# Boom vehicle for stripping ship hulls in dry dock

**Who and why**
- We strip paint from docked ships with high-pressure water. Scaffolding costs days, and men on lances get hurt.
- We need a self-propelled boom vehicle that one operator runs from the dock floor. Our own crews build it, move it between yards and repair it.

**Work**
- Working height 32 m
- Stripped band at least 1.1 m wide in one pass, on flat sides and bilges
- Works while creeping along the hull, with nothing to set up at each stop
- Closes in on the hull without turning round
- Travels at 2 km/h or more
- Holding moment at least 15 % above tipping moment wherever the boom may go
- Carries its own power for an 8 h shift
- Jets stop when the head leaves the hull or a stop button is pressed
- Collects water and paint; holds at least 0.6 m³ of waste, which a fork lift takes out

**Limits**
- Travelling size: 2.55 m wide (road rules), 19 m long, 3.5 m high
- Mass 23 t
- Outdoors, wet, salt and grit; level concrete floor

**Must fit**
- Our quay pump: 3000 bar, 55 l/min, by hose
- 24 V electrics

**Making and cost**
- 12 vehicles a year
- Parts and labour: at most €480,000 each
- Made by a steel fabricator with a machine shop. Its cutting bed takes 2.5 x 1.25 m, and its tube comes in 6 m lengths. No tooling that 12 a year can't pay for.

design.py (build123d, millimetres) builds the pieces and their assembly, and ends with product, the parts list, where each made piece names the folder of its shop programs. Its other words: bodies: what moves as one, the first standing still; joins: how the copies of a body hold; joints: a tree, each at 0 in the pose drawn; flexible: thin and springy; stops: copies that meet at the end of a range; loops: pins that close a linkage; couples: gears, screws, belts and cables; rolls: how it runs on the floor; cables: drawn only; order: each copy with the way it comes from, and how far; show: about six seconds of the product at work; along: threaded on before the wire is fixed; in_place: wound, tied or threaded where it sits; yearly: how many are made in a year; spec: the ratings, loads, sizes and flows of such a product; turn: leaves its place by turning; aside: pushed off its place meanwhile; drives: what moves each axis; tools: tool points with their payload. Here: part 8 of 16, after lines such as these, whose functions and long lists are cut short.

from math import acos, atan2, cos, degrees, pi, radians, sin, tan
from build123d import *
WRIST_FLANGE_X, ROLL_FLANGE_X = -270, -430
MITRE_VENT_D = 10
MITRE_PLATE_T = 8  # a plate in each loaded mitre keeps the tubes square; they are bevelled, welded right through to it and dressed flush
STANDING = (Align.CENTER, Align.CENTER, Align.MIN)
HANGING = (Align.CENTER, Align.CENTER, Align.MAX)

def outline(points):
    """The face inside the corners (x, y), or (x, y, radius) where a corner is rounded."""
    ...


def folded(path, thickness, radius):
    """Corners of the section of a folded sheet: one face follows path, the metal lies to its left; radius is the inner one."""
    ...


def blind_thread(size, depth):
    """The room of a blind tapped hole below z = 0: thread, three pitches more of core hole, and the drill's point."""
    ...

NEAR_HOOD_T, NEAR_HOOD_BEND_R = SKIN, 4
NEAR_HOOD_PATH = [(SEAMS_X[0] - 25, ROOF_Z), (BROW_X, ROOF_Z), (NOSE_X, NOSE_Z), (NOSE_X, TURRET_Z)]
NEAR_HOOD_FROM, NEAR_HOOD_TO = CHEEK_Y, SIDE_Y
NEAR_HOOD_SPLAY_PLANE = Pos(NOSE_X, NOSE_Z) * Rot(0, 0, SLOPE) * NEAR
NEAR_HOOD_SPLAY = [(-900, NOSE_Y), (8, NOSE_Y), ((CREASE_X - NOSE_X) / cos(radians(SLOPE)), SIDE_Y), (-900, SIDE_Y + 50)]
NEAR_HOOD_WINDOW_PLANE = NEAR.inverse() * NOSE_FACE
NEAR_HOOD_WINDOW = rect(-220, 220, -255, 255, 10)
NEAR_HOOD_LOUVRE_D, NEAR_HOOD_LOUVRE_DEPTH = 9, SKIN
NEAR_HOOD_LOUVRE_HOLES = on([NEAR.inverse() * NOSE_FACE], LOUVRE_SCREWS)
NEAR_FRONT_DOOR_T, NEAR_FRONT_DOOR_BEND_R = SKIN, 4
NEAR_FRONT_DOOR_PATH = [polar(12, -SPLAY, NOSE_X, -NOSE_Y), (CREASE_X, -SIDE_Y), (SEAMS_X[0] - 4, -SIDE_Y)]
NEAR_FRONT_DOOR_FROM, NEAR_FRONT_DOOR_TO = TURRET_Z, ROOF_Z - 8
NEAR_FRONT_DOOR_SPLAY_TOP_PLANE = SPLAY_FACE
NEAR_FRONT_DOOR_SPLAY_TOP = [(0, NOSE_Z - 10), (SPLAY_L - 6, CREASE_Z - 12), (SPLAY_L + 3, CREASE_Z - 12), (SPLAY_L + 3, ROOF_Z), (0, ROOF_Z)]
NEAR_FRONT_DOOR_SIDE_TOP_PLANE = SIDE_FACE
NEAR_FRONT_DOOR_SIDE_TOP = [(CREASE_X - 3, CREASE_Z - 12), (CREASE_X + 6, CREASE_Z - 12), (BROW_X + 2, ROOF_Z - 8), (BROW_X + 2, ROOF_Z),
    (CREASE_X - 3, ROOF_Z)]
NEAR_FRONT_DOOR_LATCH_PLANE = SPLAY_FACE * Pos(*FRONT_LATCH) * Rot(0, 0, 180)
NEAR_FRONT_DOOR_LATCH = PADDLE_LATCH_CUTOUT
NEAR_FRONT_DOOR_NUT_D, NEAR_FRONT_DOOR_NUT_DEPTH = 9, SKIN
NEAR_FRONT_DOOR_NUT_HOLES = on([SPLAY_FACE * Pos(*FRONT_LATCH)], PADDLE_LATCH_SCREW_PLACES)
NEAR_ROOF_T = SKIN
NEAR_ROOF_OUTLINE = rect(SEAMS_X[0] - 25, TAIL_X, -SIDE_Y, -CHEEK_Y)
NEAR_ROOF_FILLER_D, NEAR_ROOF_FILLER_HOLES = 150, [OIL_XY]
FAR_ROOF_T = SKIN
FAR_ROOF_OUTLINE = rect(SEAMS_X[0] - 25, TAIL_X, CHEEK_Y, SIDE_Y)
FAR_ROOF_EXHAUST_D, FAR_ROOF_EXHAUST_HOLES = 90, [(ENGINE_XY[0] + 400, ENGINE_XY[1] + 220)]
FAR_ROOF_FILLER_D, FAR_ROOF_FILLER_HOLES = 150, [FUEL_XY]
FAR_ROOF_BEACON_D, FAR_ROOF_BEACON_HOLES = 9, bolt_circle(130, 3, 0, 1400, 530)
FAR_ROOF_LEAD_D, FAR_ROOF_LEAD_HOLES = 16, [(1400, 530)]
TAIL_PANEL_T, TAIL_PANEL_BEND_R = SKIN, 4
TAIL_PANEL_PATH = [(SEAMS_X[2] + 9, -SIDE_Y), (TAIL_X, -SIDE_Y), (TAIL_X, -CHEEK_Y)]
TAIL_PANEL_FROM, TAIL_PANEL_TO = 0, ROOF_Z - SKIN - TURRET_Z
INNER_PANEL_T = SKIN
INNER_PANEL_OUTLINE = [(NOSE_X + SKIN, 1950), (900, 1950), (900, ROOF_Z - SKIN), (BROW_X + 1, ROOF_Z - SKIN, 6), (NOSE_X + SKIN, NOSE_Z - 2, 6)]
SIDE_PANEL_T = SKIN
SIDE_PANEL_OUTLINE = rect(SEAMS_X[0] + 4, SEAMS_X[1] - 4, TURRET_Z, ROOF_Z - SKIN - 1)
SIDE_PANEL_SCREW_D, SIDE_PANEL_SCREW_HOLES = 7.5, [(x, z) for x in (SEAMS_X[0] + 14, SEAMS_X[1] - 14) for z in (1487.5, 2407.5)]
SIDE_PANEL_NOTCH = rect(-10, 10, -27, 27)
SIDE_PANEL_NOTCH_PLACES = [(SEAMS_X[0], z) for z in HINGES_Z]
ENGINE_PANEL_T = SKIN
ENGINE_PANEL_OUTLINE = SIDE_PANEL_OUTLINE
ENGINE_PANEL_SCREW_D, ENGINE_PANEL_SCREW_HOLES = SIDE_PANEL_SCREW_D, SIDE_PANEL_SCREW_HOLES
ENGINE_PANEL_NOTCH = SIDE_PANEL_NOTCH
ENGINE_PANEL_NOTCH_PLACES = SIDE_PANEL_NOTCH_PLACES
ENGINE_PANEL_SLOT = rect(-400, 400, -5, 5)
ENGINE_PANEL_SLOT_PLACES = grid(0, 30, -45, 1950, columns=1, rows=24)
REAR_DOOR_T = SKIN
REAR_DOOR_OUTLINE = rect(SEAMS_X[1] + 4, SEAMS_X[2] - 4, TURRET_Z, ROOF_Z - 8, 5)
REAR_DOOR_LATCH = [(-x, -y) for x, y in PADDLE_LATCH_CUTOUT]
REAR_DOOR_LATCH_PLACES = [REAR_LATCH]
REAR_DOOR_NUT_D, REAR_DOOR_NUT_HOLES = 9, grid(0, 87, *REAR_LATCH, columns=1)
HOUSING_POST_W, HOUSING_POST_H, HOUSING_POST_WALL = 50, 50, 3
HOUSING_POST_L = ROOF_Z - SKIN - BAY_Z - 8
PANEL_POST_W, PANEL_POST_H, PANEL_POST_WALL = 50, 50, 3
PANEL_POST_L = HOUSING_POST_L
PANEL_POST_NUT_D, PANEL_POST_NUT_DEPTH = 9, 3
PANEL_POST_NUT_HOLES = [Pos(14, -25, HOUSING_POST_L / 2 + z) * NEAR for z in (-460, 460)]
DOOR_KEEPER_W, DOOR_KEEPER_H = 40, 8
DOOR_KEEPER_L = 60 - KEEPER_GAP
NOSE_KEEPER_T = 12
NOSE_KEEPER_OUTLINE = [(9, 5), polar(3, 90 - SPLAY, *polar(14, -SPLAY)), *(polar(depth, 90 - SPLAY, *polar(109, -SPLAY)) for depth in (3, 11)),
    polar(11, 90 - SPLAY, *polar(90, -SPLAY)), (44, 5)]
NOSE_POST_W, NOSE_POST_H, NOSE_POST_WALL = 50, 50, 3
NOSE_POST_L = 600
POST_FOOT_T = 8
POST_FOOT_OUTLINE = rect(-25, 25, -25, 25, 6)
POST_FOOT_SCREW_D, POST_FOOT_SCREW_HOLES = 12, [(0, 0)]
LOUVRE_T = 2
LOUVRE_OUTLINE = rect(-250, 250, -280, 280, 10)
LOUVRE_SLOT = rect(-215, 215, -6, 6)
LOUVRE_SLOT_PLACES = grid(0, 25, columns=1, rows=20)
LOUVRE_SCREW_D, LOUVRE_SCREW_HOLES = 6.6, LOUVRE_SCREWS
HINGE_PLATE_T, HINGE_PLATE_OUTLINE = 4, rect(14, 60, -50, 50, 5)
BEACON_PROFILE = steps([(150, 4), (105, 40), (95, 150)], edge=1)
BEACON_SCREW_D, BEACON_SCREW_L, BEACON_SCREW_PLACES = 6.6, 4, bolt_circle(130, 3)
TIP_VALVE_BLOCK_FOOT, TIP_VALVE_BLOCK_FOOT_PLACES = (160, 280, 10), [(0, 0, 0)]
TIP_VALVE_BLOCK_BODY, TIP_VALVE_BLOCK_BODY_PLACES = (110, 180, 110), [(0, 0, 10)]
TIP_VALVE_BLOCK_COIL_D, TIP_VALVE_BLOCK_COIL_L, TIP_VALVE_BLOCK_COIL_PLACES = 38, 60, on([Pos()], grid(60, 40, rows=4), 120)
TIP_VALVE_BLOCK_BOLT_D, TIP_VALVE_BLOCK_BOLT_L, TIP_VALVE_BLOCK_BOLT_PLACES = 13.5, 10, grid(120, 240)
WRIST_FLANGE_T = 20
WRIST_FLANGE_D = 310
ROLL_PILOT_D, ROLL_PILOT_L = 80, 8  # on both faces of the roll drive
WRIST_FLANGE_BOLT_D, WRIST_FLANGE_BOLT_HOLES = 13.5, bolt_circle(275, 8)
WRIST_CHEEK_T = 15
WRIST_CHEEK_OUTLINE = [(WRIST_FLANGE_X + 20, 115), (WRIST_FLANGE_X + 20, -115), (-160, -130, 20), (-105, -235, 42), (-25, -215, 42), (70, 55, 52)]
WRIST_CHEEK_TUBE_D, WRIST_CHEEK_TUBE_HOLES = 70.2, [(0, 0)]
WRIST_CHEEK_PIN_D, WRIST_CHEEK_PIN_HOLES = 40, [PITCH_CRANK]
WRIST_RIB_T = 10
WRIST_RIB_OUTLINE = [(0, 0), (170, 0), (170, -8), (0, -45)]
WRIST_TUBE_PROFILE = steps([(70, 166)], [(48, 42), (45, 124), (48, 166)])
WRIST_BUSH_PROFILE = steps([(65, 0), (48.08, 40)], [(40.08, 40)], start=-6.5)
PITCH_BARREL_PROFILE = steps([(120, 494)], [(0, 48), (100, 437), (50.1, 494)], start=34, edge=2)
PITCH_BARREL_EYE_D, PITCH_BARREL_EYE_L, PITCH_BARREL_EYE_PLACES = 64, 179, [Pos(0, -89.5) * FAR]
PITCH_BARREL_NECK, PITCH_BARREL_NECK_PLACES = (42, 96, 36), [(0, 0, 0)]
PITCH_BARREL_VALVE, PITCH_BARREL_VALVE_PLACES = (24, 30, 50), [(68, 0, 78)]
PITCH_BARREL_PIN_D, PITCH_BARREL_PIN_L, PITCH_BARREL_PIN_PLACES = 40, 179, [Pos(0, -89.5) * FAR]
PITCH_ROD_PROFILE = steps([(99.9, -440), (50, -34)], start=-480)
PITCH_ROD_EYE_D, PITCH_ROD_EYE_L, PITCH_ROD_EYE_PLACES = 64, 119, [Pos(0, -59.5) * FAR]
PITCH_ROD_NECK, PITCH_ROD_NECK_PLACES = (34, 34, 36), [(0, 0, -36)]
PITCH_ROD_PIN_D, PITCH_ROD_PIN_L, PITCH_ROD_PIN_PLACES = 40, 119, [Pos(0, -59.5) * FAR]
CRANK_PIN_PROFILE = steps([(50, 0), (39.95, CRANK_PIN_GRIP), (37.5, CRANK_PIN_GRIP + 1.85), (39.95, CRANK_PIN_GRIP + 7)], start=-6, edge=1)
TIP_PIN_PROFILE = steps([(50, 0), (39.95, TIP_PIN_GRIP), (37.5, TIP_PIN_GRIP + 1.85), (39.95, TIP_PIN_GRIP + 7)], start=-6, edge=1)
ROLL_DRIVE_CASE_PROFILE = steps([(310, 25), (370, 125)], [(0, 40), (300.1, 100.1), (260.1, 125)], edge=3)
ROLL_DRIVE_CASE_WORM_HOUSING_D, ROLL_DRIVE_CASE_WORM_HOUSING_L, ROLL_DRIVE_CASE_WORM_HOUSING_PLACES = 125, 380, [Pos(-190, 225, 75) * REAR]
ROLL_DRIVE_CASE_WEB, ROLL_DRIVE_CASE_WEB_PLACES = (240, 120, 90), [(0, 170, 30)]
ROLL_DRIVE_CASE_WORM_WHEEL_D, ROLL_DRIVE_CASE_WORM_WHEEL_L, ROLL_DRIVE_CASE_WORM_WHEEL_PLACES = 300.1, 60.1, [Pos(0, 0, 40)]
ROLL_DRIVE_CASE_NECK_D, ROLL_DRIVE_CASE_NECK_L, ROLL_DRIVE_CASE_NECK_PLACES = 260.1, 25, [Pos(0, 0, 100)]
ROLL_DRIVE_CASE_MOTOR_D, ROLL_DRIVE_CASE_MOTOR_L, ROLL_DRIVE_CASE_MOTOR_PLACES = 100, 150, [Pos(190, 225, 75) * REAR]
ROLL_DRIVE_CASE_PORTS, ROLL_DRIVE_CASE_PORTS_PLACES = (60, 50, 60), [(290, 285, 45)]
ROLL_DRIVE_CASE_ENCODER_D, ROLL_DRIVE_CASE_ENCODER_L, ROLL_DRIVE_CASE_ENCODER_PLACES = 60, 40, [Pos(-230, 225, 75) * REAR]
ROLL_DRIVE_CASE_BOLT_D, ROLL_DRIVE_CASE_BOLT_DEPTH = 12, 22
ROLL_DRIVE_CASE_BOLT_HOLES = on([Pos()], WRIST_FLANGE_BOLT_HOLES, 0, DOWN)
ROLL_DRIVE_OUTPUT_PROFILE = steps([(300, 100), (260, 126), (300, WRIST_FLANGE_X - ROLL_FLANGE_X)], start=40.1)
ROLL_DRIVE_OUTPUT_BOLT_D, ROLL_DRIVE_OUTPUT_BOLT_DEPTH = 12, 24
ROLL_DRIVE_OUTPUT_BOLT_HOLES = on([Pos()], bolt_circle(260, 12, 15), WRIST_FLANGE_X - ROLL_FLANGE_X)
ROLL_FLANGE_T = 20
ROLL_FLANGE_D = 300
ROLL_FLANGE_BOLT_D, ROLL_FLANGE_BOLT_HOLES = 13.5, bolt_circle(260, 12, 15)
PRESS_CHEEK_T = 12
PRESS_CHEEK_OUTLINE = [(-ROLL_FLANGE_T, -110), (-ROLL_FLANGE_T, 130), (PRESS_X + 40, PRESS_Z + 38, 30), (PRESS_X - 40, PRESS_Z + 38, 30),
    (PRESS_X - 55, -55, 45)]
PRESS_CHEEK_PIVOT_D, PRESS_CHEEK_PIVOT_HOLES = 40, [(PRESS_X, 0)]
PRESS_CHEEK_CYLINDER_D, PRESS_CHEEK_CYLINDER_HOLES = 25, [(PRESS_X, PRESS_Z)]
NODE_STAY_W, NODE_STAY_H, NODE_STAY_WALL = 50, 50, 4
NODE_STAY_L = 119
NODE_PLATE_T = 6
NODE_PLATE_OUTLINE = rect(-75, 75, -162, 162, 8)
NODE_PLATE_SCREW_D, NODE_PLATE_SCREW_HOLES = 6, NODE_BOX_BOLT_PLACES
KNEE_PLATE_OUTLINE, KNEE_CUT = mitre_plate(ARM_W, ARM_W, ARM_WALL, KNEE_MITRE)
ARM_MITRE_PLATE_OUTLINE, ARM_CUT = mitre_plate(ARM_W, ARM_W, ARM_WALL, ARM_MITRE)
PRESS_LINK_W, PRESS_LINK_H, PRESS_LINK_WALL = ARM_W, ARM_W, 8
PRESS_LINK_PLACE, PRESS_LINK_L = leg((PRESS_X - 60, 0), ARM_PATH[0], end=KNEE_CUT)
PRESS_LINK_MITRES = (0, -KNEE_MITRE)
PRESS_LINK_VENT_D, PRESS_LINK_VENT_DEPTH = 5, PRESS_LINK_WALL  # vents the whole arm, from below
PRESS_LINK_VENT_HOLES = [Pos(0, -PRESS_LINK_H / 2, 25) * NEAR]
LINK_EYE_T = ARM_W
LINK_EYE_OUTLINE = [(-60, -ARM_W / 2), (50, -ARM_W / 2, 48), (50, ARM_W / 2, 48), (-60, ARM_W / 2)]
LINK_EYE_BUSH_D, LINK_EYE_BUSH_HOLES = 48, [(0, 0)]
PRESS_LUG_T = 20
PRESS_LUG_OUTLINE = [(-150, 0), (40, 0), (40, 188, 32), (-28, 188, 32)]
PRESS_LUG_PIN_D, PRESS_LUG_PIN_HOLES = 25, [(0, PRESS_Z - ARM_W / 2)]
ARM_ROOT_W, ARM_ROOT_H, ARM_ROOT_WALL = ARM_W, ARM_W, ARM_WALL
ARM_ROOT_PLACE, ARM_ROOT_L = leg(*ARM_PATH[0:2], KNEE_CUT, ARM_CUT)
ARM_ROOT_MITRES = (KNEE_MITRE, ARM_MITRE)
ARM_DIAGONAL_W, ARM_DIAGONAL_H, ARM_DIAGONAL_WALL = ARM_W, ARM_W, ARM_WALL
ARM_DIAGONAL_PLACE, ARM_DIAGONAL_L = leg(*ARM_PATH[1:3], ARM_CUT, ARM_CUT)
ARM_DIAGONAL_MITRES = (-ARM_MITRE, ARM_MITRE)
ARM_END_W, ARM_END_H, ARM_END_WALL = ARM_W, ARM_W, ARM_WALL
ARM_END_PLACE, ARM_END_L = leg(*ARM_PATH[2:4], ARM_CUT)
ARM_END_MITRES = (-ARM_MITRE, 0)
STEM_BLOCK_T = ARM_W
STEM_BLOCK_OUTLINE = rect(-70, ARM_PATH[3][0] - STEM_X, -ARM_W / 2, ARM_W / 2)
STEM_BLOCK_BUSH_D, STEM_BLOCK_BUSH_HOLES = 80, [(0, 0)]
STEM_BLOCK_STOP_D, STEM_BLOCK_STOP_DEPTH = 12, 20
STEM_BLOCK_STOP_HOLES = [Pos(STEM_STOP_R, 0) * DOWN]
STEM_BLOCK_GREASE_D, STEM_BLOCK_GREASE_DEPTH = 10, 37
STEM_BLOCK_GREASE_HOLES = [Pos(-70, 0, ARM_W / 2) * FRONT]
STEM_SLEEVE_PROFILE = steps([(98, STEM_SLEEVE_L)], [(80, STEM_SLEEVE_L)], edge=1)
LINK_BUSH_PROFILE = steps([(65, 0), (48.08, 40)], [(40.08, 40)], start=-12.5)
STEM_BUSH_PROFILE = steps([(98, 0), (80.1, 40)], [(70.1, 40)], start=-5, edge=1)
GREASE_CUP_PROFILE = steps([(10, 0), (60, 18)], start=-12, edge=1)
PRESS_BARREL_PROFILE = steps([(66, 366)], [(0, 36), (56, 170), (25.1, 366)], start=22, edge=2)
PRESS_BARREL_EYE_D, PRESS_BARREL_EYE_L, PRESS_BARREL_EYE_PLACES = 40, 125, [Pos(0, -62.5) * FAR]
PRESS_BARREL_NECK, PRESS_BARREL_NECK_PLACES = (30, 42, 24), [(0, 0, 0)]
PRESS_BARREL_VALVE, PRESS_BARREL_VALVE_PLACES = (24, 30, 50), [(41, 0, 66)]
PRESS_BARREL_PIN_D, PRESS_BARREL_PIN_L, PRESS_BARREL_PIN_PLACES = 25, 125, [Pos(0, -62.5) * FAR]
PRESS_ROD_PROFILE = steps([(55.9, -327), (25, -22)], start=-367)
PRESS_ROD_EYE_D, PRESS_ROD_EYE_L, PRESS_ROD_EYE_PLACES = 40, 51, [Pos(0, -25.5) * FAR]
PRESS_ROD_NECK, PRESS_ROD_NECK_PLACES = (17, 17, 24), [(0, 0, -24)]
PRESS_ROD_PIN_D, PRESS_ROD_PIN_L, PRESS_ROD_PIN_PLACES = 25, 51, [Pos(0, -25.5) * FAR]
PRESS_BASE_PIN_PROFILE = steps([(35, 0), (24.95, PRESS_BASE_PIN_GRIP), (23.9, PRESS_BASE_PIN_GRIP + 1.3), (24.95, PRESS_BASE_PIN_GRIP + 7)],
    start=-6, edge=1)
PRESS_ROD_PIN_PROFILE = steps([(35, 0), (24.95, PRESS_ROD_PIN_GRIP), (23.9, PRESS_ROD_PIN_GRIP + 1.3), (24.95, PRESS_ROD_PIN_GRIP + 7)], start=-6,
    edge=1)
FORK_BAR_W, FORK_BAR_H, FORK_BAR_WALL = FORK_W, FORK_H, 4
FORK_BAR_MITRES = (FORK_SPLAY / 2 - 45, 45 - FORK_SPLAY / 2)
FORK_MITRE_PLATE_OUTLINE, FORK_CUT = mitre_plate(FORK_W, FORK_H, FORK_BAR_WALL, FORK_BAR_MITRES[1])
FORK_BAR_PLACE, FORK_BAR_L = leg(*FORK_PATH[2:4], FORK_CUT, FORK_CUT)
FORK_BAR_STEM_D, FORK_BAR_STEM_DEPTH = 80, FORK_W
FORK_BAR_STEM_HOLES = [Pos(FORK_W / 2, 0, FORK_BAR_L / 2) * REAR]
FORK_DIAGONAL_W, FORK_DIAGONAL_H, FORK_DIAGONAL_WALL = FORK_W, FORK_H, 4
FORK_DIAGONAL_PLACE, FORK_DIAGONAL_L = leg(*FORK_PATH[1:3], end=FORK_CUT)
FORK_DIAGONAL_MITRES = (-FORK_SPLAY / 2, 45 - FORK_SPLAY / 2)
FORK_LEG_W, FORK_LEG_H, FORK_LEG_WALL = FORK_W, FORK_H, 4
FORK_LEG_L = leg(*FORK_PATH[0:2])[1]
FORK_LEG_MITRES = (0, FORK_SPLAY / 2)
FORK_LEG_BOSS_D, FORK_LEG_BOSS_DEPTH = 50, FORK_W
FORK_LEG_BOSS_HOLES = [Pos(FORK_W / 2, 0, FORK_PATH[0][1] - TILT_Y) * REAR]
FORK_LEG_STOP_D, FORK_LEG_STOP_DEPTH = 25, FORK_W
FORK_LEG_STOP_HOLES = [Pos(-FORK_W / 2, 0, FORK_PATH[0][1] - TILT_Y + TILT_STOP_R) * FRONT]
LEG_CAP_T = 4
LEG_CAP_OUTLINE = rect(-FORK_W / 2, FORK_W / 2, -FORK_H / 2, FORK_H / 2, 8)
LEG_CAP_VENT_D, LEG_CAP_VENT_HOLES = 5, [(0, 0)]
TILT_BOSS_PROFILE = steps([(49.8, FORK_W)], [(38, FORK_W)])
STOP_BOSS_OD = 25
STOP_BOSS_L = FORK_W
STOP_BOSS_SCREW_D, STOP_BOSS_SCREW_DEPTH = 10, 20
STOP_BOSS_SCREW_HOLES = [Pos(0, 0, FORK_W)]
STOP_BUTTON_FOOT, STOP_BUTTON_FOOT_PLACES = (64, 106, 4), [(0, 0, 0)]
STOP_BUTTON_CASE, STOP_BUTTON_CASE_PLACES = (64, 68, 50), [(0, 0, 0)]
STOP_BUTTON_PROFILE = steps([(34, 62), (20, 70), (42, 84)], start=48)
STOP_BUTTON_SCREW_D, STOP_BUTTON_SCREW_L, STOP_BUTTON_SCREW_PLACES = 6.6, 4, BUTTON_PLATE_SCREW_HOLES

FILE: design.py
def make_near_hood():
    """Front and slope of a housing."""
    with BuildPart() as part:
        with BuildSketch(Plane.XY.offset(NEAR_HOOD_FROM)):
            add(outline(folded(NEAR_HOOD_PATH, NEAR_HOOD_T, NEAR_HOOD_BEND_R)))
        extrude(amount=NEAR_HOOD_TO - NEAR_HOOD_FROM)
        with BuildSketch(Plane(NEAR_HOOD_SPLAY_PLANE)):
            add(outline(NEAR_HOOD_SPLAY))
        extrude(amount=900, both=True, mode=Mode.SUBTRACT)
        with BuildSketch(Plane(NEAR_HOOD_WINDOW_PLANE)):
            add(outline(NEAR_HOOD_WINDOW))
        extrude(amount=10, both=True, mode=Mode.SUBTRACT)
        with Locations(*NEAR_HOOD_LOUVRE_HOLES):
            Cylinder(NEAR_HOOD_LOUVRE_D / 2, NEAR_HOOD_LOUVRE_DEPTH, align=HANGING, mode=Mode.SUBTRACT)
    return part.part


def make_far_hood():
    with BuildPart() as part:
        add(make_near_hood())
        mirror(about=Plane.XY, mode=Mode.REPLACE)
    return part.part


def make_near_front_door():
    with BuildPart() as part:
        with BuildSketch(Plane.XY.offset(NEAR_FRONT_DOOR_FROM)):
            add(outline(folded(NEAR_FRONT_DOOR_PATH, NEAR_FRONT_DOOR_T, NEAR_FRONT_DOOR_BEND_R)))
        extrude(amount=NEAR_FRONT_DOOR_TO - NEAR_FRONT_DOOR_FROM)
        with BuildSketch(Plane(NEAR_FRONT_DOOR_SPLAY_TOP_PLANE)):
            add(outline(NEAR_FRONT_DOOR_SPLAY_TOP))
        extrude(amount=10, both=True, mode=Mode.SUBTRACT)
        with BuildSketch(Plane(NEAR_FRONT_DOOR_SIDE_TOP_PLANE)):
            add(outline(NEAR_FRONT_DOOR_SIDE_TOP))
        extrude(amount=10, both=True, mode=Mode.SUBTRACT)
        with BuildSketch(Plane(NEAR_FRONT_DOOR_LATCH_PLANE)):
            add(outline(NEAR_FRONT_DOOR_LATCH))
        extrude(amount=10, both=True, mode=Mode.SUBTRACT)
        with Locations(*NEAR_FRONT_DOOR_NUT_HOLES):
            Cylinder(NEAR_FRONT_DOOR_NUT_D / 2, NEAR_FRONT_DOOR_NUT_DEPTH, align=HANGING, mode=Mode.SUBTRACT)
    return part.part


def make_far_front_door():
    with BuildPart() as part:
        add(make_near_front_door())
        mirror(about=Plane.XY, mode=Mode.REPLACE)
    return part.part


def make_near_roof():
    with BuildPart() as part:
        with BuildSketch():
            add(outline(NEAR_ROOF_OUTLINE))
            with Locations(*NEAR_ROOF_FILLER_HOLES):
                Circle(NEAR_ROOF_FILLER_D / 2, mode=Mode.SUBTRACT)
        extrude(amount=NEAR_ROOF_T)
    return part.part


def make_far_roof():
    with BuildPart() as part:
        with BuildSketch():
            add(outline(FAR_ROOF_OUTLINE))
            with Locations(*FAR_ROOF_EXHAUST_HOLES):
                Circle(FAR_ROOF_EXHAUST_D / 2, mode=Mode.SUBTRACT)
            with Locations(*FAR_ROOF_FILLER_HOLES):
                Circle(FAR_ROOF_FILLER_D / 2, mode=Mode.SUBTRACT)
            with Locations(*FAR_ROOF_BEACON_HOLES):
                Circle(FAR_ROOF_BEACON_D / 2, mode=Mode.SUBTRACT)
            with Locations(*FAR_ROOF_LEAD_HOLES):
                Circle(FAR_ROOF_LEAD_D / 2, mode=Mode.SUBTRACT)
        extrude(amount=FAR_ROOF_T)
    return part.part


def make_tail_panel():
    with BuildPart() as part:
        with BuildSketch(Plane.XY.offset(TAIL_PANEL_FROM)):
            add(outline(folded(TAIL_PANEL_PATH, TAIL_PANEL_T, TAIL_PANEL_BEND_R)))
        extrude(amount=TAIL_PANEL_TO - TAIL_PANEL_FROM)
    return part.part


def make_inner_panel():
    with BuildPart() as part:
        with BuildSketch():
            add(outline(INNER_PANEL_OUTLINE))
        extrude(amount=INNER_PANEL_T)
    return part.part


def make_side_panel():
    with BuildPart() as part:
        with BuildSketch():
            add(outline(SIDE_PANEL_OUTLINE))
            with Locations(*SIDE_PANEL_SCREW_HOLES):
                Circle(SIDE_PANEL_SCREW_D / 2, mode=Mode.SUBTRACT)
            with Locations(*SIDE_PANEL_NOTCH_PLACES):
                add(outline(SIDE_PANEL_NOTCH), mode=Mode.SUBTRACT)
        extrude(amount=SIDE_PANEL_T)
    return part.part


def make_hinge_plate():
    """Doubles the panel where it is notched for a hinge."""
    with BuildPart() as part:
        with BuildSketch():
            add(outline(HINGE_PLATE_OUTLINE))
        extrude(amount=HINGE_PLATE_T)
    return part.part


def make_engine_panel():
    """The cooling air leaves here."""
    with BuildPart() as part:
        with BuildSketch():
            add(outline(ENGINE_PANEL_OUTLINE))
            with Locations(*ENGINE_PANEL_SCREW_HOLES):
                Circle(ENGINE_PANEL_SCREW_D / 2, mode=Mode.SUBTRACT)
            with Locations(*ENGINE_PANEL_NOTCH_PLACES):
                add(outline(ENGINE_PANEL_NOTCH), mode=Mode.SUBTRACT)
            with Locations(*ENGINE_PANEL_SLOT_PLACES):
                add(outline(ENGINE_PANEL_SLOT), mode=Mode.SUBTRACT)
        extrude(amount=ENGINE_PANEL_T)
    return part.part


def make_rear_door():
    with BuildPart() as part:
        with BuildSketch():
            add(outline(REAR_DOOR_OUTLINE))
            with Locations(*REAR_DOOR_LATCH_PLACES):
                add(outline(REAR_DOOR_LATCH), mode=Mode.SUBTRACT)
            with Locations(*REAR_DOOR_NUT_HOLES):
                Circle(REAR_DOOR_NUT_D / 2, mode=Mode.SUBTRACT)
        extrude(amount=REAR_DOOR_T)
    return part.part


def make_housing_post():
    with BuildPart() as part:
        with BuildSketch():
            RectangleRounded(HOUSING_POST_W, HOUSING_POST_H, 2 * HOUSING_POST_WALL)
            RectangleRounded(HOUSING_POST_W - 2 * HOUSING_POST_WALL, HOUSING_POST_H - 2 * HOUSING_POST_WALL, HOUSING_POST_WALL, mode=Mode.SUBTRACT)
        extrude(amount=HOUSING_POST_L)
    return part.part


def make_panel_post():
    """Turned end for end, it serves the other edge of the panel."""
    with BuildPart() as part:
        with BuildSketch():
            RectangleRounded(PANEL_POST_W, PANEL_POST_H, 2 * PANEL_POST_WALL)
            RectangleRounded(PANEL_POST_W - 2 * PANEL_POST_WALL, PANEL_POST_H - 2 * PANEL_POST_WALL, PANEL_POST_WALL, mode=Mode.SUBTRACT)
        extrude(amount=PANEL_POST_L)
        with Locations(*PANEL_POST_NUT_HOLES):
            Cylinder(PANEL_POST_NUT_D / 2, PANEL_POST_NUT_DEPTH, align=HANGING, mode=Mode.SUBTRACT)
    return part.part


def make_door_keeper():
    """The door shuts on it, and the bolt springs in behind."""
    with BuildPart() as part:
        with BuildSketch():
            Rectangle(DOOR_KEEPER_W, DOOR_KEEPER_H)
        extrude(amount=DOOR_KEEPER_L)
    return part.part


def make_nose_keeper():
    """The door shuts on it, and the bolt springs in behind."""
    with BuildPart() as part:
        with BuildSketch():
            add(outline(NOSE_KEEPER_OUTLINE))
        extrude(amount=NOSE_KEEPER_T)
    return part.part


def make_nose_post():
    with BuildPart() as part:
        with BuildSketch():
            RectangleRounded(NOSE_POST_W, NOSE_POST_H, 2 * NOSE_POST_WALL)
            RectangleRounded(NOSE_POST_W - 2 * NOSE_POST_WALL, NOSE_POST_H - 2 * NOSE_POST_WALL, NOSE_POST_WALL, mode=Mode.SUBTRACT)
        extrude(amount=NOSE_POST_L)
    return part.part


def make_post_foot():
    with BuildPart() as part:
        with BuildSketch():
            add(outline(POST_FOOT_OUTLINE))
            with Locations(*POST_FOOT_SCREW_HOLES):
                Circle(POST_FOOT_SCREW_D / 2, mode=Mode.SUBTRACT)
        extrude(amount=POST_FOOT_T)
    return part.part


def make_louvre():
    with BuildPart() as part:
        with BuildSketch():
            add(outline(LOUVRE_OUTLINE))
            with Locations(*LOUVRE_SLOT_PLACES):
                add(outline(LOUVRE_SLOT), mode=Mode.SUBTRACT)
            with Locations(*LOUVRE_SCREW_HOLES):
                Circle(LOUVRE_SCREW_D / 2, mode=Mode.SUBTRACT)
        extrude(amount=LOUVRE_T)
    return part.part


def make_stop_button():
    """One at each rear corner, 1450 high and outside the sweep of the tail; a third is on the radio console."""
    with BuildPart() as part:
        with Locations(*STOP_BUTTON_FOOT_PLACES):
            Box(*STOP_BUTTON_FOOT, align=STANDING)
        with Locations(*STOP_BUTTON_CASE_PLACES):
            Box(*STOP_BUTTON_CASE, align=STANDING)
        with BuildSketch(Plane.XZ):
            add(outline(STOP_BUTTON_PROFILE))
        revolve(axis=Axis.Z)
        with Locations(*STOP_BUTTON_SCREW_PLACES):
            Cylinder(STOP_BUTTON_SCREW_D / 2, STOP_BUTTON_SCREW_L, align=STANDING, mode=Mode.SUBTRACT)
    return part.part


def make_beacon():
    with BuildPart() as part:
        with BuildSketch(Plane.XZ):
            add(outline(BEACON_PROFILE))
        revolve(axis=Axis.Z)
        with Locations(*BEACON_SCREW_PLACES):
            Cylinder(BEACON_SCREW_D / 2, BEACON_SCREW_L, align=STANDING, mode=Mode.SUBTRACT)
    return part.part


def make_tip_valve_block():
    with BuildPart() as part:
        with Locations(*TIP_VALVE_BLOCK_FOOT_PLACES):
            Box(*TIP_VALVE_BLOCK_FOOT, align=STANDING)
        with Locations(*TIP_VALVE_BLOCK_BODY_PLACES):
            Box(*TIP_VALVE_BLOCK_BODY, align=STANDING)
        with Locations(*TIP_VALVE_BLOCK_COIL_PLACES):
            Cylinder(TIP_VALVE_BLOCK_COIL_D / 2, TIP_VALVE_BLOCK_COIL_L, align=STANDING)
        with Locations(*TIP_VALVE_BLOCK_BOLT_PLACES):
            Cylinder(TIP_VALVE_BLOCK_BOLT_D / 2, TIP_VALVE_BLOCK_BOLT_L, align=STANDING, mode=Mode.SUBTRACT)
    return part.part


def make_wrist_flange():
    with BuildPart() as part:
        with BuildSketch():
            Circle(WRIST_FLANGE_D / 2)
            with Locations(*WRIST_FLANGE_BOLT_HOLES):
                Circle(WRIST_FLANGE_BOLT_D / 2, mode=Mode.SUBTRACT)
        extrude(amount=WRIST_FLANGE_T)
        Cylinder(ROLL_PILOT_D / 2, WRIST_FLANGE_T, align=STANDING, mode=Mode.SUBTRACT)
    return part.part


def make_wrist_cheek():
    with BuildPart() as part:
        with BuildSketch():
            add(outline(WRIST_CHEEK_OUTLINE))
            with Locations(*WRIST_CHEEK_TUBE_HOLES):
                Circle(WRIST_CHEEK_TUBE_D / 2, mode=Mode.SUBTRACT)
            with Locations(*WRIST_CHEEK_PIN_HOLES):
                Circle(WRIST_CHEEK_PIN_D / 2, mode=Mode.SUBTRACT)
        extrude(amount=WRIST_CHEEK_T)
    return part.part


def make_wrist_rib():
    with BuildPart() as part:
        with BuildSketch():
            add(outline(WRIST_RIB_OUTLINE))
        extrude(amount=WRIST_RIB_T)
    return part.part


def make_wrist_tube():
    with BuildPart() as part:
        with BuildSketch(Plane.XZ):
            add(outline(WRIST_TUBE_PROFILE))
        revolve(axis=Axis.Z)
    return part.part


def make_wrist_bush():
    """Its flange is faced to suit the measured width between the tip plates."""
    with BuildPart() as part:
        with BuildSketch(Plane.XZ):
            add(outline(WRIST_BUSH_PROFILE))
        revolve(axis=Axis.Z)
    return part.part


def make_pitch_barrel():
    """Barrel with eye, gland and valve block."""
    with BuildPart() as part:
        with BuildSketch(Plane.XZ):
            add(outline(PITCH_BARREL_PROFILE))
        revolve(axis=Axis.Z)
        with Locations(*PITCH_BARREL_EYE_PLACES):
            Cylinder(PITCH_BARREL_EYE_D / 2, PITCH_BARREL_EYE_L, align=STANDING)
        with Locations(*PITCH_BARREL_NECK_PLACES):
            Box(*PITCH_BARREL_NECK, align=STANDING)
        with Locations(*PITCH_BARREL_VALVE_PLACES):
            Box(*PITCH_BARREL_VALVE, align=STANDING)
        with Locations(*PITCH_BARREL_PIN_PLACES):
            Cylinder(PITCH_BARREL_PIN_D / 2, PITCH_BARREL_PIN_L, align=STANDING, mode=Mode.SUBTRACT)
    return part.part


def make_pitch_rod():
    """Chromed rod with its piston and eye."""
    with BuildPart() as part:
        with BuildSketch(Plane.XZ):
            add(outline(PITCH_ROD_PROFILE))
        revolve(axis=Axis.Z)
        with Locations(*PITCH_ROD_EYE_PLACES):
            Cylinder(PITCH_ROD_EYE_D / 2, PITCH_ROD_EYE_L, align=STANDING)
        with Locations(*PITCH_ROD_NECK_PLACES):
            Box(*PITCH_ROD_NECK, align=STANDING)
        with Locations(*PITCH_ROD_PIN_PLACES):
            Cylinder(PITCH_ROD_PIN_D / 2, PITCH_ROD_PIN_L, align=STANDING, mode=Mode.SUBTRACT)
    return part.part


def make_crank_pin():
    """Headed pin with a DIN 471 groove."""
    with BuildPart() as part:
        with BuildSketch(Plane.XZ):
            add(outline(CRANK_PIN_PROFILE))
        revolve(axis=Axis.Z)
    return part.part


def make_tip_pin():
    """Headed pin with a DIN 471 groove."""
    with BuildPart() as part:
        with BuildSketch(Plane.XZ):
            add(outline(TIP_PIN_PROFILE))
        revolve(axis=Axis.Z)
    return part.part


def make_roll_drive_case():
    with BuildPart() as part:
        with BuildSketch(Plane.XZ):
            add(outline(ROLL_DRIVE_CASE_PROFILE))
        revolve(axis=Axis.Z)
        with Locations(*ROLL_DRIVE_CASE_WORM_HOUSING_PLACES):
            Cylinder(ROLL_DRIVE_CASE_WORM_HOUSING_D / 2, ROLL_DRIVE_CASE_WORM_HOUSING_L, align=STANDING)
        with Locations(*ROLL_DRIVE_CASE_WEB_PLACES):
            Box(*ROLL_DRIVE_CASE_WEB, align=STANDING)
        with Locations(*ROLL_DRIVE_CASE_WORM_WHEEL_PLACES):
            Cylinder(ROLL_DRIVE_CASE_WORM_WHEEL_D / 2, ROLL_DRIVE_CASE_WORM_WHEEL_L, align=STANDING, mode=Mode.SUBTRACT)
        with Locations(*ROLL_DRIVE_CASE_NECK_PLACES):
            Cylinder(ROLL_DRIVE_CASE_NECK_D / 2, ROLL_DRIVE_CASE_NECK_L, align=STANDING, mode=Mode.SUBTRACT)
        with Locations(*ROLL_DRIVE_CASE_MOTOR_PLACES):
            Cylinder(ROLL_DRIVE_CASE_MOTOR_D / 2, ROLL_DRIVE_CASE_MOTOR_L, align=STANDING)
        with Locations(*ROLL_DRIVE_CASE_PORTS_PLACES):
            Box(*ROLL_DRIVE_CASE_PORTS, align=STANDING)
        with Locations(*ROLL_DRIVE_CASE_ENCODER_PLACES):
            Cylinder(ROLL_DRIVE_CASE_ENCODER_D / 2, ROLL_DRIVE_CASE_ENCODER_L, align=STANDING)
        with Locations(*ROLL_DRIVE_CASE_BOLT_HOLES):
            add(blind_thread(ROLL_DRIVE_CASE_BOLT_D, ROLL_DRIVE_CASE_BOLT_DEPTH), mode=Mode.SUBTRACT)
        Cylinder(ROLL_PILOT_D / 2 - 0.05, ROLL_PILOT_L, align=HANGING)
    return part.part


def make_roll_drive_output():
    with BuildPart() as part:
        with BuildSketch(Plane.XZ):
            add(outline(ROLL_DRIVE_OUTPUT_PROFILE))
        revolve(axis=Axis.Z)
        with Locations(*ROLL_DRIVE_OUTPUT_BOLT_HOLES):
            add(blind_thread(ROLL_DRIVE_OUTPUT_BOLT_D, ROLL_DRIVE_OUTPUT_BOLT_DEPTH), mode=Mode.SUBTRACT)
        with Locations((0, 0, WRIST_FLANGE_X - ROLL_FLANGE_X)):
            Cylinder(ROLL_PILOT_D / 2 - 0.05, ROLL_PILOT_L, align=STANDING)
    return part.part


def make_roll_flange():
    with BuildPart() as part:
        with BuildSketch():
            Circle(ROLL_FLANGE_D / 2)
            with Locations(*ROLL_FLANGE_BOLT_HOLES):
                Circle(ROLL_FLANGE_BOLT_D / 2, mode=Mode.SUBTRACT)
        extrude(amount=ROLL_FLANGE_T)
        Cylinder(ROLL_PILOT_D / 2, ROLL_FLANGE_T, align=STANDING, mode=Mode.SUBTRACT)
    return part.part


def make_press_cheek():
    """Carries the pressing link and, above it, its cylinder."""
    with BuildPart() as part:
        with BuildSketch():
            add(outline(PRESS_CHEEK_OUTLINE))
            with Locations(*PRESS_CHEEK_PIVOT_HOLES):
                Circle(PRESS_CHEEK_PIVOT_D / 2, mode=Mode.SUBTRACT)
            with Locations(*PRESS_CHEEK_CYLINDER_HOLES):
                Circle(PRESS_CHEEK_CYLINDER_D / 2, mode=Mode.SUBTRACT)
        extrude(amount=PRESS_CHEEK_T)
    return part.part


def make_node_stay():
    with BuildPart() as part:
        with BuildSketch():
            RectangleRounded(NODE_STAY_W, NODE_STAY_H, 2 * NODE_STAY_WALL)
            RectangleRounded(NODE_STAY_W - 2 * NODE_STAY_WALL, NODE_STAY_H - 2 * NODE_STAY_WALL, NODE_STAY_WALL, mode=Mode.SUBTRACT)
        extrude(amount=NODE_STAY_L)
    return part.part


def make_node_plate():
    with BuildPart() as part:
        with BuildSketch():
            add(outline(NODE_PLATE_OUTLINE))
            with Locations(*NODE_PLATE_SCREW_HOLES):
                Circle(NODE_PLATE_SCREW_D / 2, mode=Mode.SUBTRACT)
        extrude(amount=NODE_PLATE_T)
    return part.part

def make_press_link():
    with BuildPart() as part:
        with BuildSketch():
            RectangleRounded(PRESS_LINK_W, PRESS_LINK_H, 2 * PRESS_LINK_WALL)
            RectangleRounded(PRESS_LINK_W - 2 * PRESS_LINK_WALL, PRESS_LINK_H - 2 * PRESS_LINK_WALL, PRESS_LINK_WALL, mode=Mode.SUBTRACT)
        extrude(amount=PRESS_LINK_L + PRESS_LINK_W)
        split(bisect_by=Plane(Pos(0, 0, PRESS_LINK_L) * Rot(0, -PRESS_LINK_MITRES[1], 0)), keep=Keep.BOTTOM)
        with Locations(*PRESS_LINK_VENT_HOLES):
            Cylinder(PRESS_LINK_VENT_D / 2, PRESS_LINK_VENT_DEPTH, align=HANGING, mode=Mode.SUBTRACT)
    return part.part


def make_link_eye():
    with BuildPart() as part:
        with BuildSketch():
            add(outline(LINK_EYE_OUTLINE))
            with Locations(*LINK_EYE_BUSH_HOLES):
                Circle(LINK_EYE_BUSH_D / 2, mode=Mode.SUBTRACT)
        extrude(amount=LINK_EYE_T)
    return part.part


def make_press_lug():
    """Welded right through to the link, whose rounded corner leaves a groove up to 5 deep under the outer edge."""
    with BuildPart() as part:
        with BuildSketch():
            add(outline(PRESS_LUG_OUTLINE))
            with Locations(*PRESS_LUG_PIN_HOLES):
                Circle(PRESS_LUG_PIN_D / 2, mode=Mode.SUBTRACT)
        extrude(amount=PRESS_LUG_T)
    return part.part


def make_arm_root():
    with BuildPart() as part:
        with BuildSketch(Plane.XY.offset(-ARM_ROOT_L)):
            RectangleRounded(ARM_ROOT_W, ARM_ROOT_H, 2 * ARM_ROOT_WALL)
            RectangleRounded(ARM_ROOT_W - 2 * ARM_ROOT_WALL, ARM_ROOT_H - 2 * ARM_ROOT_WALL, ARM_ROOT_WALL, mode=Mode.SUBTRACT)
        extrude(amount=3 * ARM_ROOT_L)
        split(bisect_by=Plane(Rot(0, -ARM_ROOT_MITRES[0], 0)), keep=Keep.TOP)
        split(bisect_by=Plane(Pos(0, 0, ARM_ROOT_L) * Rot(0, -ARM_ROOT_MITRES[1], 0)), keep=Keep.BOTTOM)
    return part.part


def make_arm_diagonal():
    with BuildPart() as part:
        with BuildSketch(Plane.XY.offset(-ARM_DIAGONAL_L)):
            RectangleRounded(ARM_DIAGONAL_W, ARM_DIAGONAL_H, 2 * ARM_DIAGONAL_WALL)
            RectangleRounded(ARM_DIAGONAL_W - 2 * ARM_DIAGONAL_WALL, ARM_DIAGONAL_H - 2 * ARM_DIAGONAL_WALL, ARM_DIAGONAL_WALL, mode=Mode.SUBTRACT)
        extrude(amount=3 * ARM_DIAGONAL_L)
        split(bisect_by=Plane(Rot(0, -ARM_DIAGONAL_MITRES[0], 0)), keep=Keep.TOP)
        split(bisect_by=Plane(Pos(0, 0, ARM_DIAGONAL_L) * Rot(0, -ARM_DIAGONAL_MITRES[1], 0)), keep=Keep.BOTTOM)
    return part.part


def make_arm_end():
    with BuildPart() as part:
        with BuildSketch(Plane.XY.offset(-ARM_END_L)):
            RectangleRounded(ARM_END_W, ARM_END_H, 2 * ARM_END_WALL)
            RectangleRounded(ARM_END_W - 2 * ARM_END_WALL, ARM_END_H - 2 * ARM_END_WALL, ARM_END_WALL, mode=Mode.SUBTRACT)
        extrude(amount=3 * ARM_END_L)
        split(bisect_by=Plane(Rot(0, -ARM_END_MITRES[0], 0)), keep=Keep.TOP)
        split(bisect_by=Plane(Pos(0, 0, ARM_END_L) * Rot(0, -ARM_END_MITRES[1], 0)), keep=Keep.BOTTOM)
    return part.part


def make_knee_plate():
    with BuildPart() as part:
        with BuildSketch():
            add(outline(KNEE_PLATE_OUTLINE))
            Circle(MITRE_VENT_D / 2, mode=Mode.SUBTRACT)
        extrude(amount=MITRE_PLATE_T)
    return part.part


def make_arm_mitre_plate():
    with BuildPart() as part:
        with BuildSketch():
            add(outline(ARM_MITRE_PLATE_OUTLINE))
            Circle(MITRE_VENT_D / 2, mode=Mode.SUBTRACT)
        extrude(amount=MITRE_PLATE_T)
    return part.part


def make_stem_block():
    with BuildPart() as part:
        with BuildSketch():
            add(outline(STEM_BLOCK_OUTLINE))
            with Locations(*STEM_BLOCK_BUSH_HOLES):
                Circle(STEM_BLOCK_BUSH_D / 2, mode=Mode.SUBTRACT)
        extrude(amount=STEM_BLOCK_T)
        with Locations(*STEM_BLOCK_STOP_HOLES):
            add(blind_thread(STEM_BLOCK_STOP_D, STEM_BLOCK_STOP_DEPTH), mode=Mode.SUBTRACT)
        with Locations(*STEM_BLOCK_GREASE_HOLES):
            Cylinder(STEM_BLOCK_GREASE_D / 2, STEM_BLOCK_GREASE_DEPTH, align=HANGING, mode=Mode.SUBTRACT)
    return part.part


def make_stem_sleeve():
    """Sets the outer bush of the fork 200 from the mouth of the inner one; bored in line with the block after welding."""
    with BuildPart() as part:
        with BuildSketch(Plane.XZ):
            add(outline(STEM_SLEEVE_PROFILE))
        revolve(axis=Axis.Z)
    return part.part


def make_link_bush():
    """Flanged bush; its bore closes to size as it is pressed in."""
    with BuildPart() as part:
        with BuildSketch(Plane.XZ):
            add(outline(LINK_BUSH_PROFILE))
        revolve(axis=Axis.Z)
    return part.part


def make_stem_bush():
    """Flanged bush; its bore closes to size as it is pressed in."""
    with BuildPart() as part:
        with BuildSketch(Plane.XZ):
            add(outline(STEM_BUSH_PROFILE))
        revolve(axis=Axis.Z)
    return part.part


def make_grease_cup():
    with BuildPart() as part:
        with BuildSketch(Plane.XZ):
            add(outline(GREASE_CUP_PROFILE))
        revolve(axis=Axis.Z)
    return part.part


def make_press_barrel():
    """Barrel with eye, gland and valve block."""
    with BuildPart() as part:
        with BuildSketch(Plane.XZ):
            add(outline(PRESS_BARREL_PROFILE))
        revolve(axis=Axis.Z)
        with Locations(*PRESS_BARREL_EYE_PLACES):
            Cylinder(PRESS_BARREL_EYE_D / 2, PRESS_BARREL_EYE_L, align=STANDING)
        with Locations(*PRESS_BARREL_NECK_PLACES):
            Box(*PRESS_BARREL_NECK, align=STANDING)
        with Locations(*PRESS_BARREL_VALVE_PLACES):
            Box(*PRESS_BARREL_VALVE, align=STANDING)
        with Locations(*PRESS_BARREL_PIN_PLACES):
            Cylinder(PRESS_BARREL_PIN_D / 2, PRESS_BARREL_PIN_L, align=STANDING, mode=Mode.SUBTRACT)
    return part.part


def make_press_rod():
    """Chromed rod with its piston and eye."""
    with BuildPart() as part:
        with BuildSketch(Plane.XZ):
            add(outline(PRESS_ROD_PROFILE))
        revolve(axis=Axis.Z)
        with Locations(*PRESS_ROD_EYE_PLACES):
            Cylinder(PRESS_ROD_EYE_D / 2, PRESS_ROD_EYE_L, align=STANDING)
        with Locations(*PRESS_ROD_NECK_PLACES):
            Box(*PRESS_ROD_NECK, align=STANDING)
        with Locations(*PRESS_ROD_PIN_PLACES):
            Cylinder(PRESS_ROD_PIN_D / 2, PRESS_ROD_PIN_L, align=STANDING, mode=Mode.SUBTRACT)
    return part.part


def make_press_base_pin():
    """Headed pin with a DIN 471 groove."""
    with BuildPart() as part:
        with BuildSketch(Plane.XZ):
            add(outline(PRESS_BASE_PIN_PROFILE))
        revolve(axis=Axis.Z)
    return part.part


def make_press_rod_pin():
    """Headed pin with a DIN 471 groove."""
    with BuildPart() as part:
        with BuildSketch(Plane.XZ):
            add(outline(PRESS_ROD_PIN_PROFILE))
        revolve(axis=Axis.Z)
    return part.part


def make_fork_bar():
    with BuildPart() as part:
        with BuildSketch(Plane.XY.offset(-FORK_BAR_L)):
            RectangleRounded(FORK_BAR_W, FORK_BAR_H, 2 * FORK_BAR_WALL)
            RectangleRounded(FORK_BAR_W - 2 * FORK_BAR_WALL, FORK_BAR_H - 2 * FORK_BAR_WALL, FORK_BAR_WALL, mode=Mode.SUBTRACT)
        extrude(amount=3 * FORK_BAR_L)
        split(bisect_by=Plane(Rot(0, -FORK_BAR_MITRES[0], 0)), keep=Keep.TOP)
        split(bisect_by=Plane(Pos(0, 0, FORK_BAR_L) * Rot(0, -FORK_BAR_MITRES[1], 0)), keep=Keep.BOTTOM)
        with Locations(*FORK_BAR_STEM_HOLES):
            Cylinder(FORK_BAR_STEM_D / 2, FORK_BAR_STEM_DEPTH, align=HANGING, mode=Mode.SUBTRACT)
    return part.part


def make_fork_diagonal():
    with BuildPart() as part:
        with BuildSketch(Plane.XY.offset(-FORK_DIAGONAL_L)):
            RectangleRounded(FORK_DIAGONAL_W, FORK_DIAGONAL_H, 2 * FORK_DIAGONAL_WALL)
            RectangleRounded(FORK_DIAGONAL_W - 2 * FORK_DIAGONAL_WALL, FORK_DIAGONAL_H - 2 * FORK_DIAGONAL_WALL, FORK_DIAGONAL_WALL, mode=Mode.SUBTRACT)
        extrude(amount=3 * FORK_DIAGONAL_L)
        split(bisect_by=Plane(Rot(0, -FORK_DIAGONAL_MITRES[0], 0)), keep=Keep.TOP)
        split(bisect_by=Plane(Pos(0, 0, FORK_DIAGONAL_L) * Rot(0, -FORK_DIAGONAL_MITRES[1], 0)), keep=Keep.BOTTOM)
    return part.part


def make_fork_mitre_plate():
    with BuildPart() as part:
        with BuildSketch():
            add(outline(FORK_MITRE_PLATE_OUTLINE))
            Circle(MITRE_VENT_D / 2, mode=Mode.SUBTRACT)
        extrude(amount=MITRE_PLATE_T)
    return part.part


def make_fork_leg():
    with BuildPart() as part:
        with BuildSketch(Plane.XY.offset(-FORK_LEG_L)):
            RectangleRounded(FORK_LEG_W, FORK_LEG_H, 2 * FORK_LEG_WALL)
            RectangleRounded(FORK_LEG_W - 2 * FORK_LEG_WALL, FORK_LEG_H - 2 * FORK_LEG_WALL, FORK_LEG_WALL, mode=Mode.SUBTRACT)
        extrude(amount=3 * FORK_LEG_L)
        split(bisect_by=Plane(Rot(0, -FORK_LEG_MITRES[0], 0)), keep=Keep.TOP)
        split(bisect_by=Plane(Pos(0, 0, FORK_LEG_L) * Rot(0, -FORK_LEG_MITRES[1], 0)), keep=Keep.BOTTOM)
        with Locations(*FORK_LEG_BOSS_HOLES):
            Cylinder(FORK_LEG_BOSS_D / 2, FORK_LEG_BOSS_DEPTH, align=HANGING, mode=Mode.SUBTRACT)
        with Locations(*FORK_LEG_STOP_HOLES):
            Cylinder(FORK_LEG_STOP_D / 2, FORK_LEG_STOP_DEPTH, align=HANGING, mode=Mode.SUBTRACT)
    return part.part


def make_leg_cap():
    with BuildPart() as part:
        with BuildSketch():
            add(outline(LEG_CAP_OUTLINE))
            with Locations(*LEG_CAP_VENT_HOLES):
                Circle(LEG_CAP_VENT_D / 2, mode=Mode.SUBTRACT)
        extrude(amount=LEG_CAP_T)
    return part.part


def make_tilt_boss():
    with BuildPart() as part:
        with BuildSketch(Plane.XZ):
            add(outline(TILT_BOSS_PROFILE))
        revolve(axis=Axis.Z)
    return part.part


def make_stop_boss():
    with BuildPart() as part:
        with BuildSketch():
            Circle(STOP_BOSS_OD / 2)
        extrude(amount=STOP_BOSS_L)
        with Locations(*STOP_BOSS_SCREW_HOLES):
            add(blind_thread(STOP_BOSS_SCREW_D, STOP_BOSS_SCREW_DEPTH), mode=Mode.SUBTRACT)
    return part.part
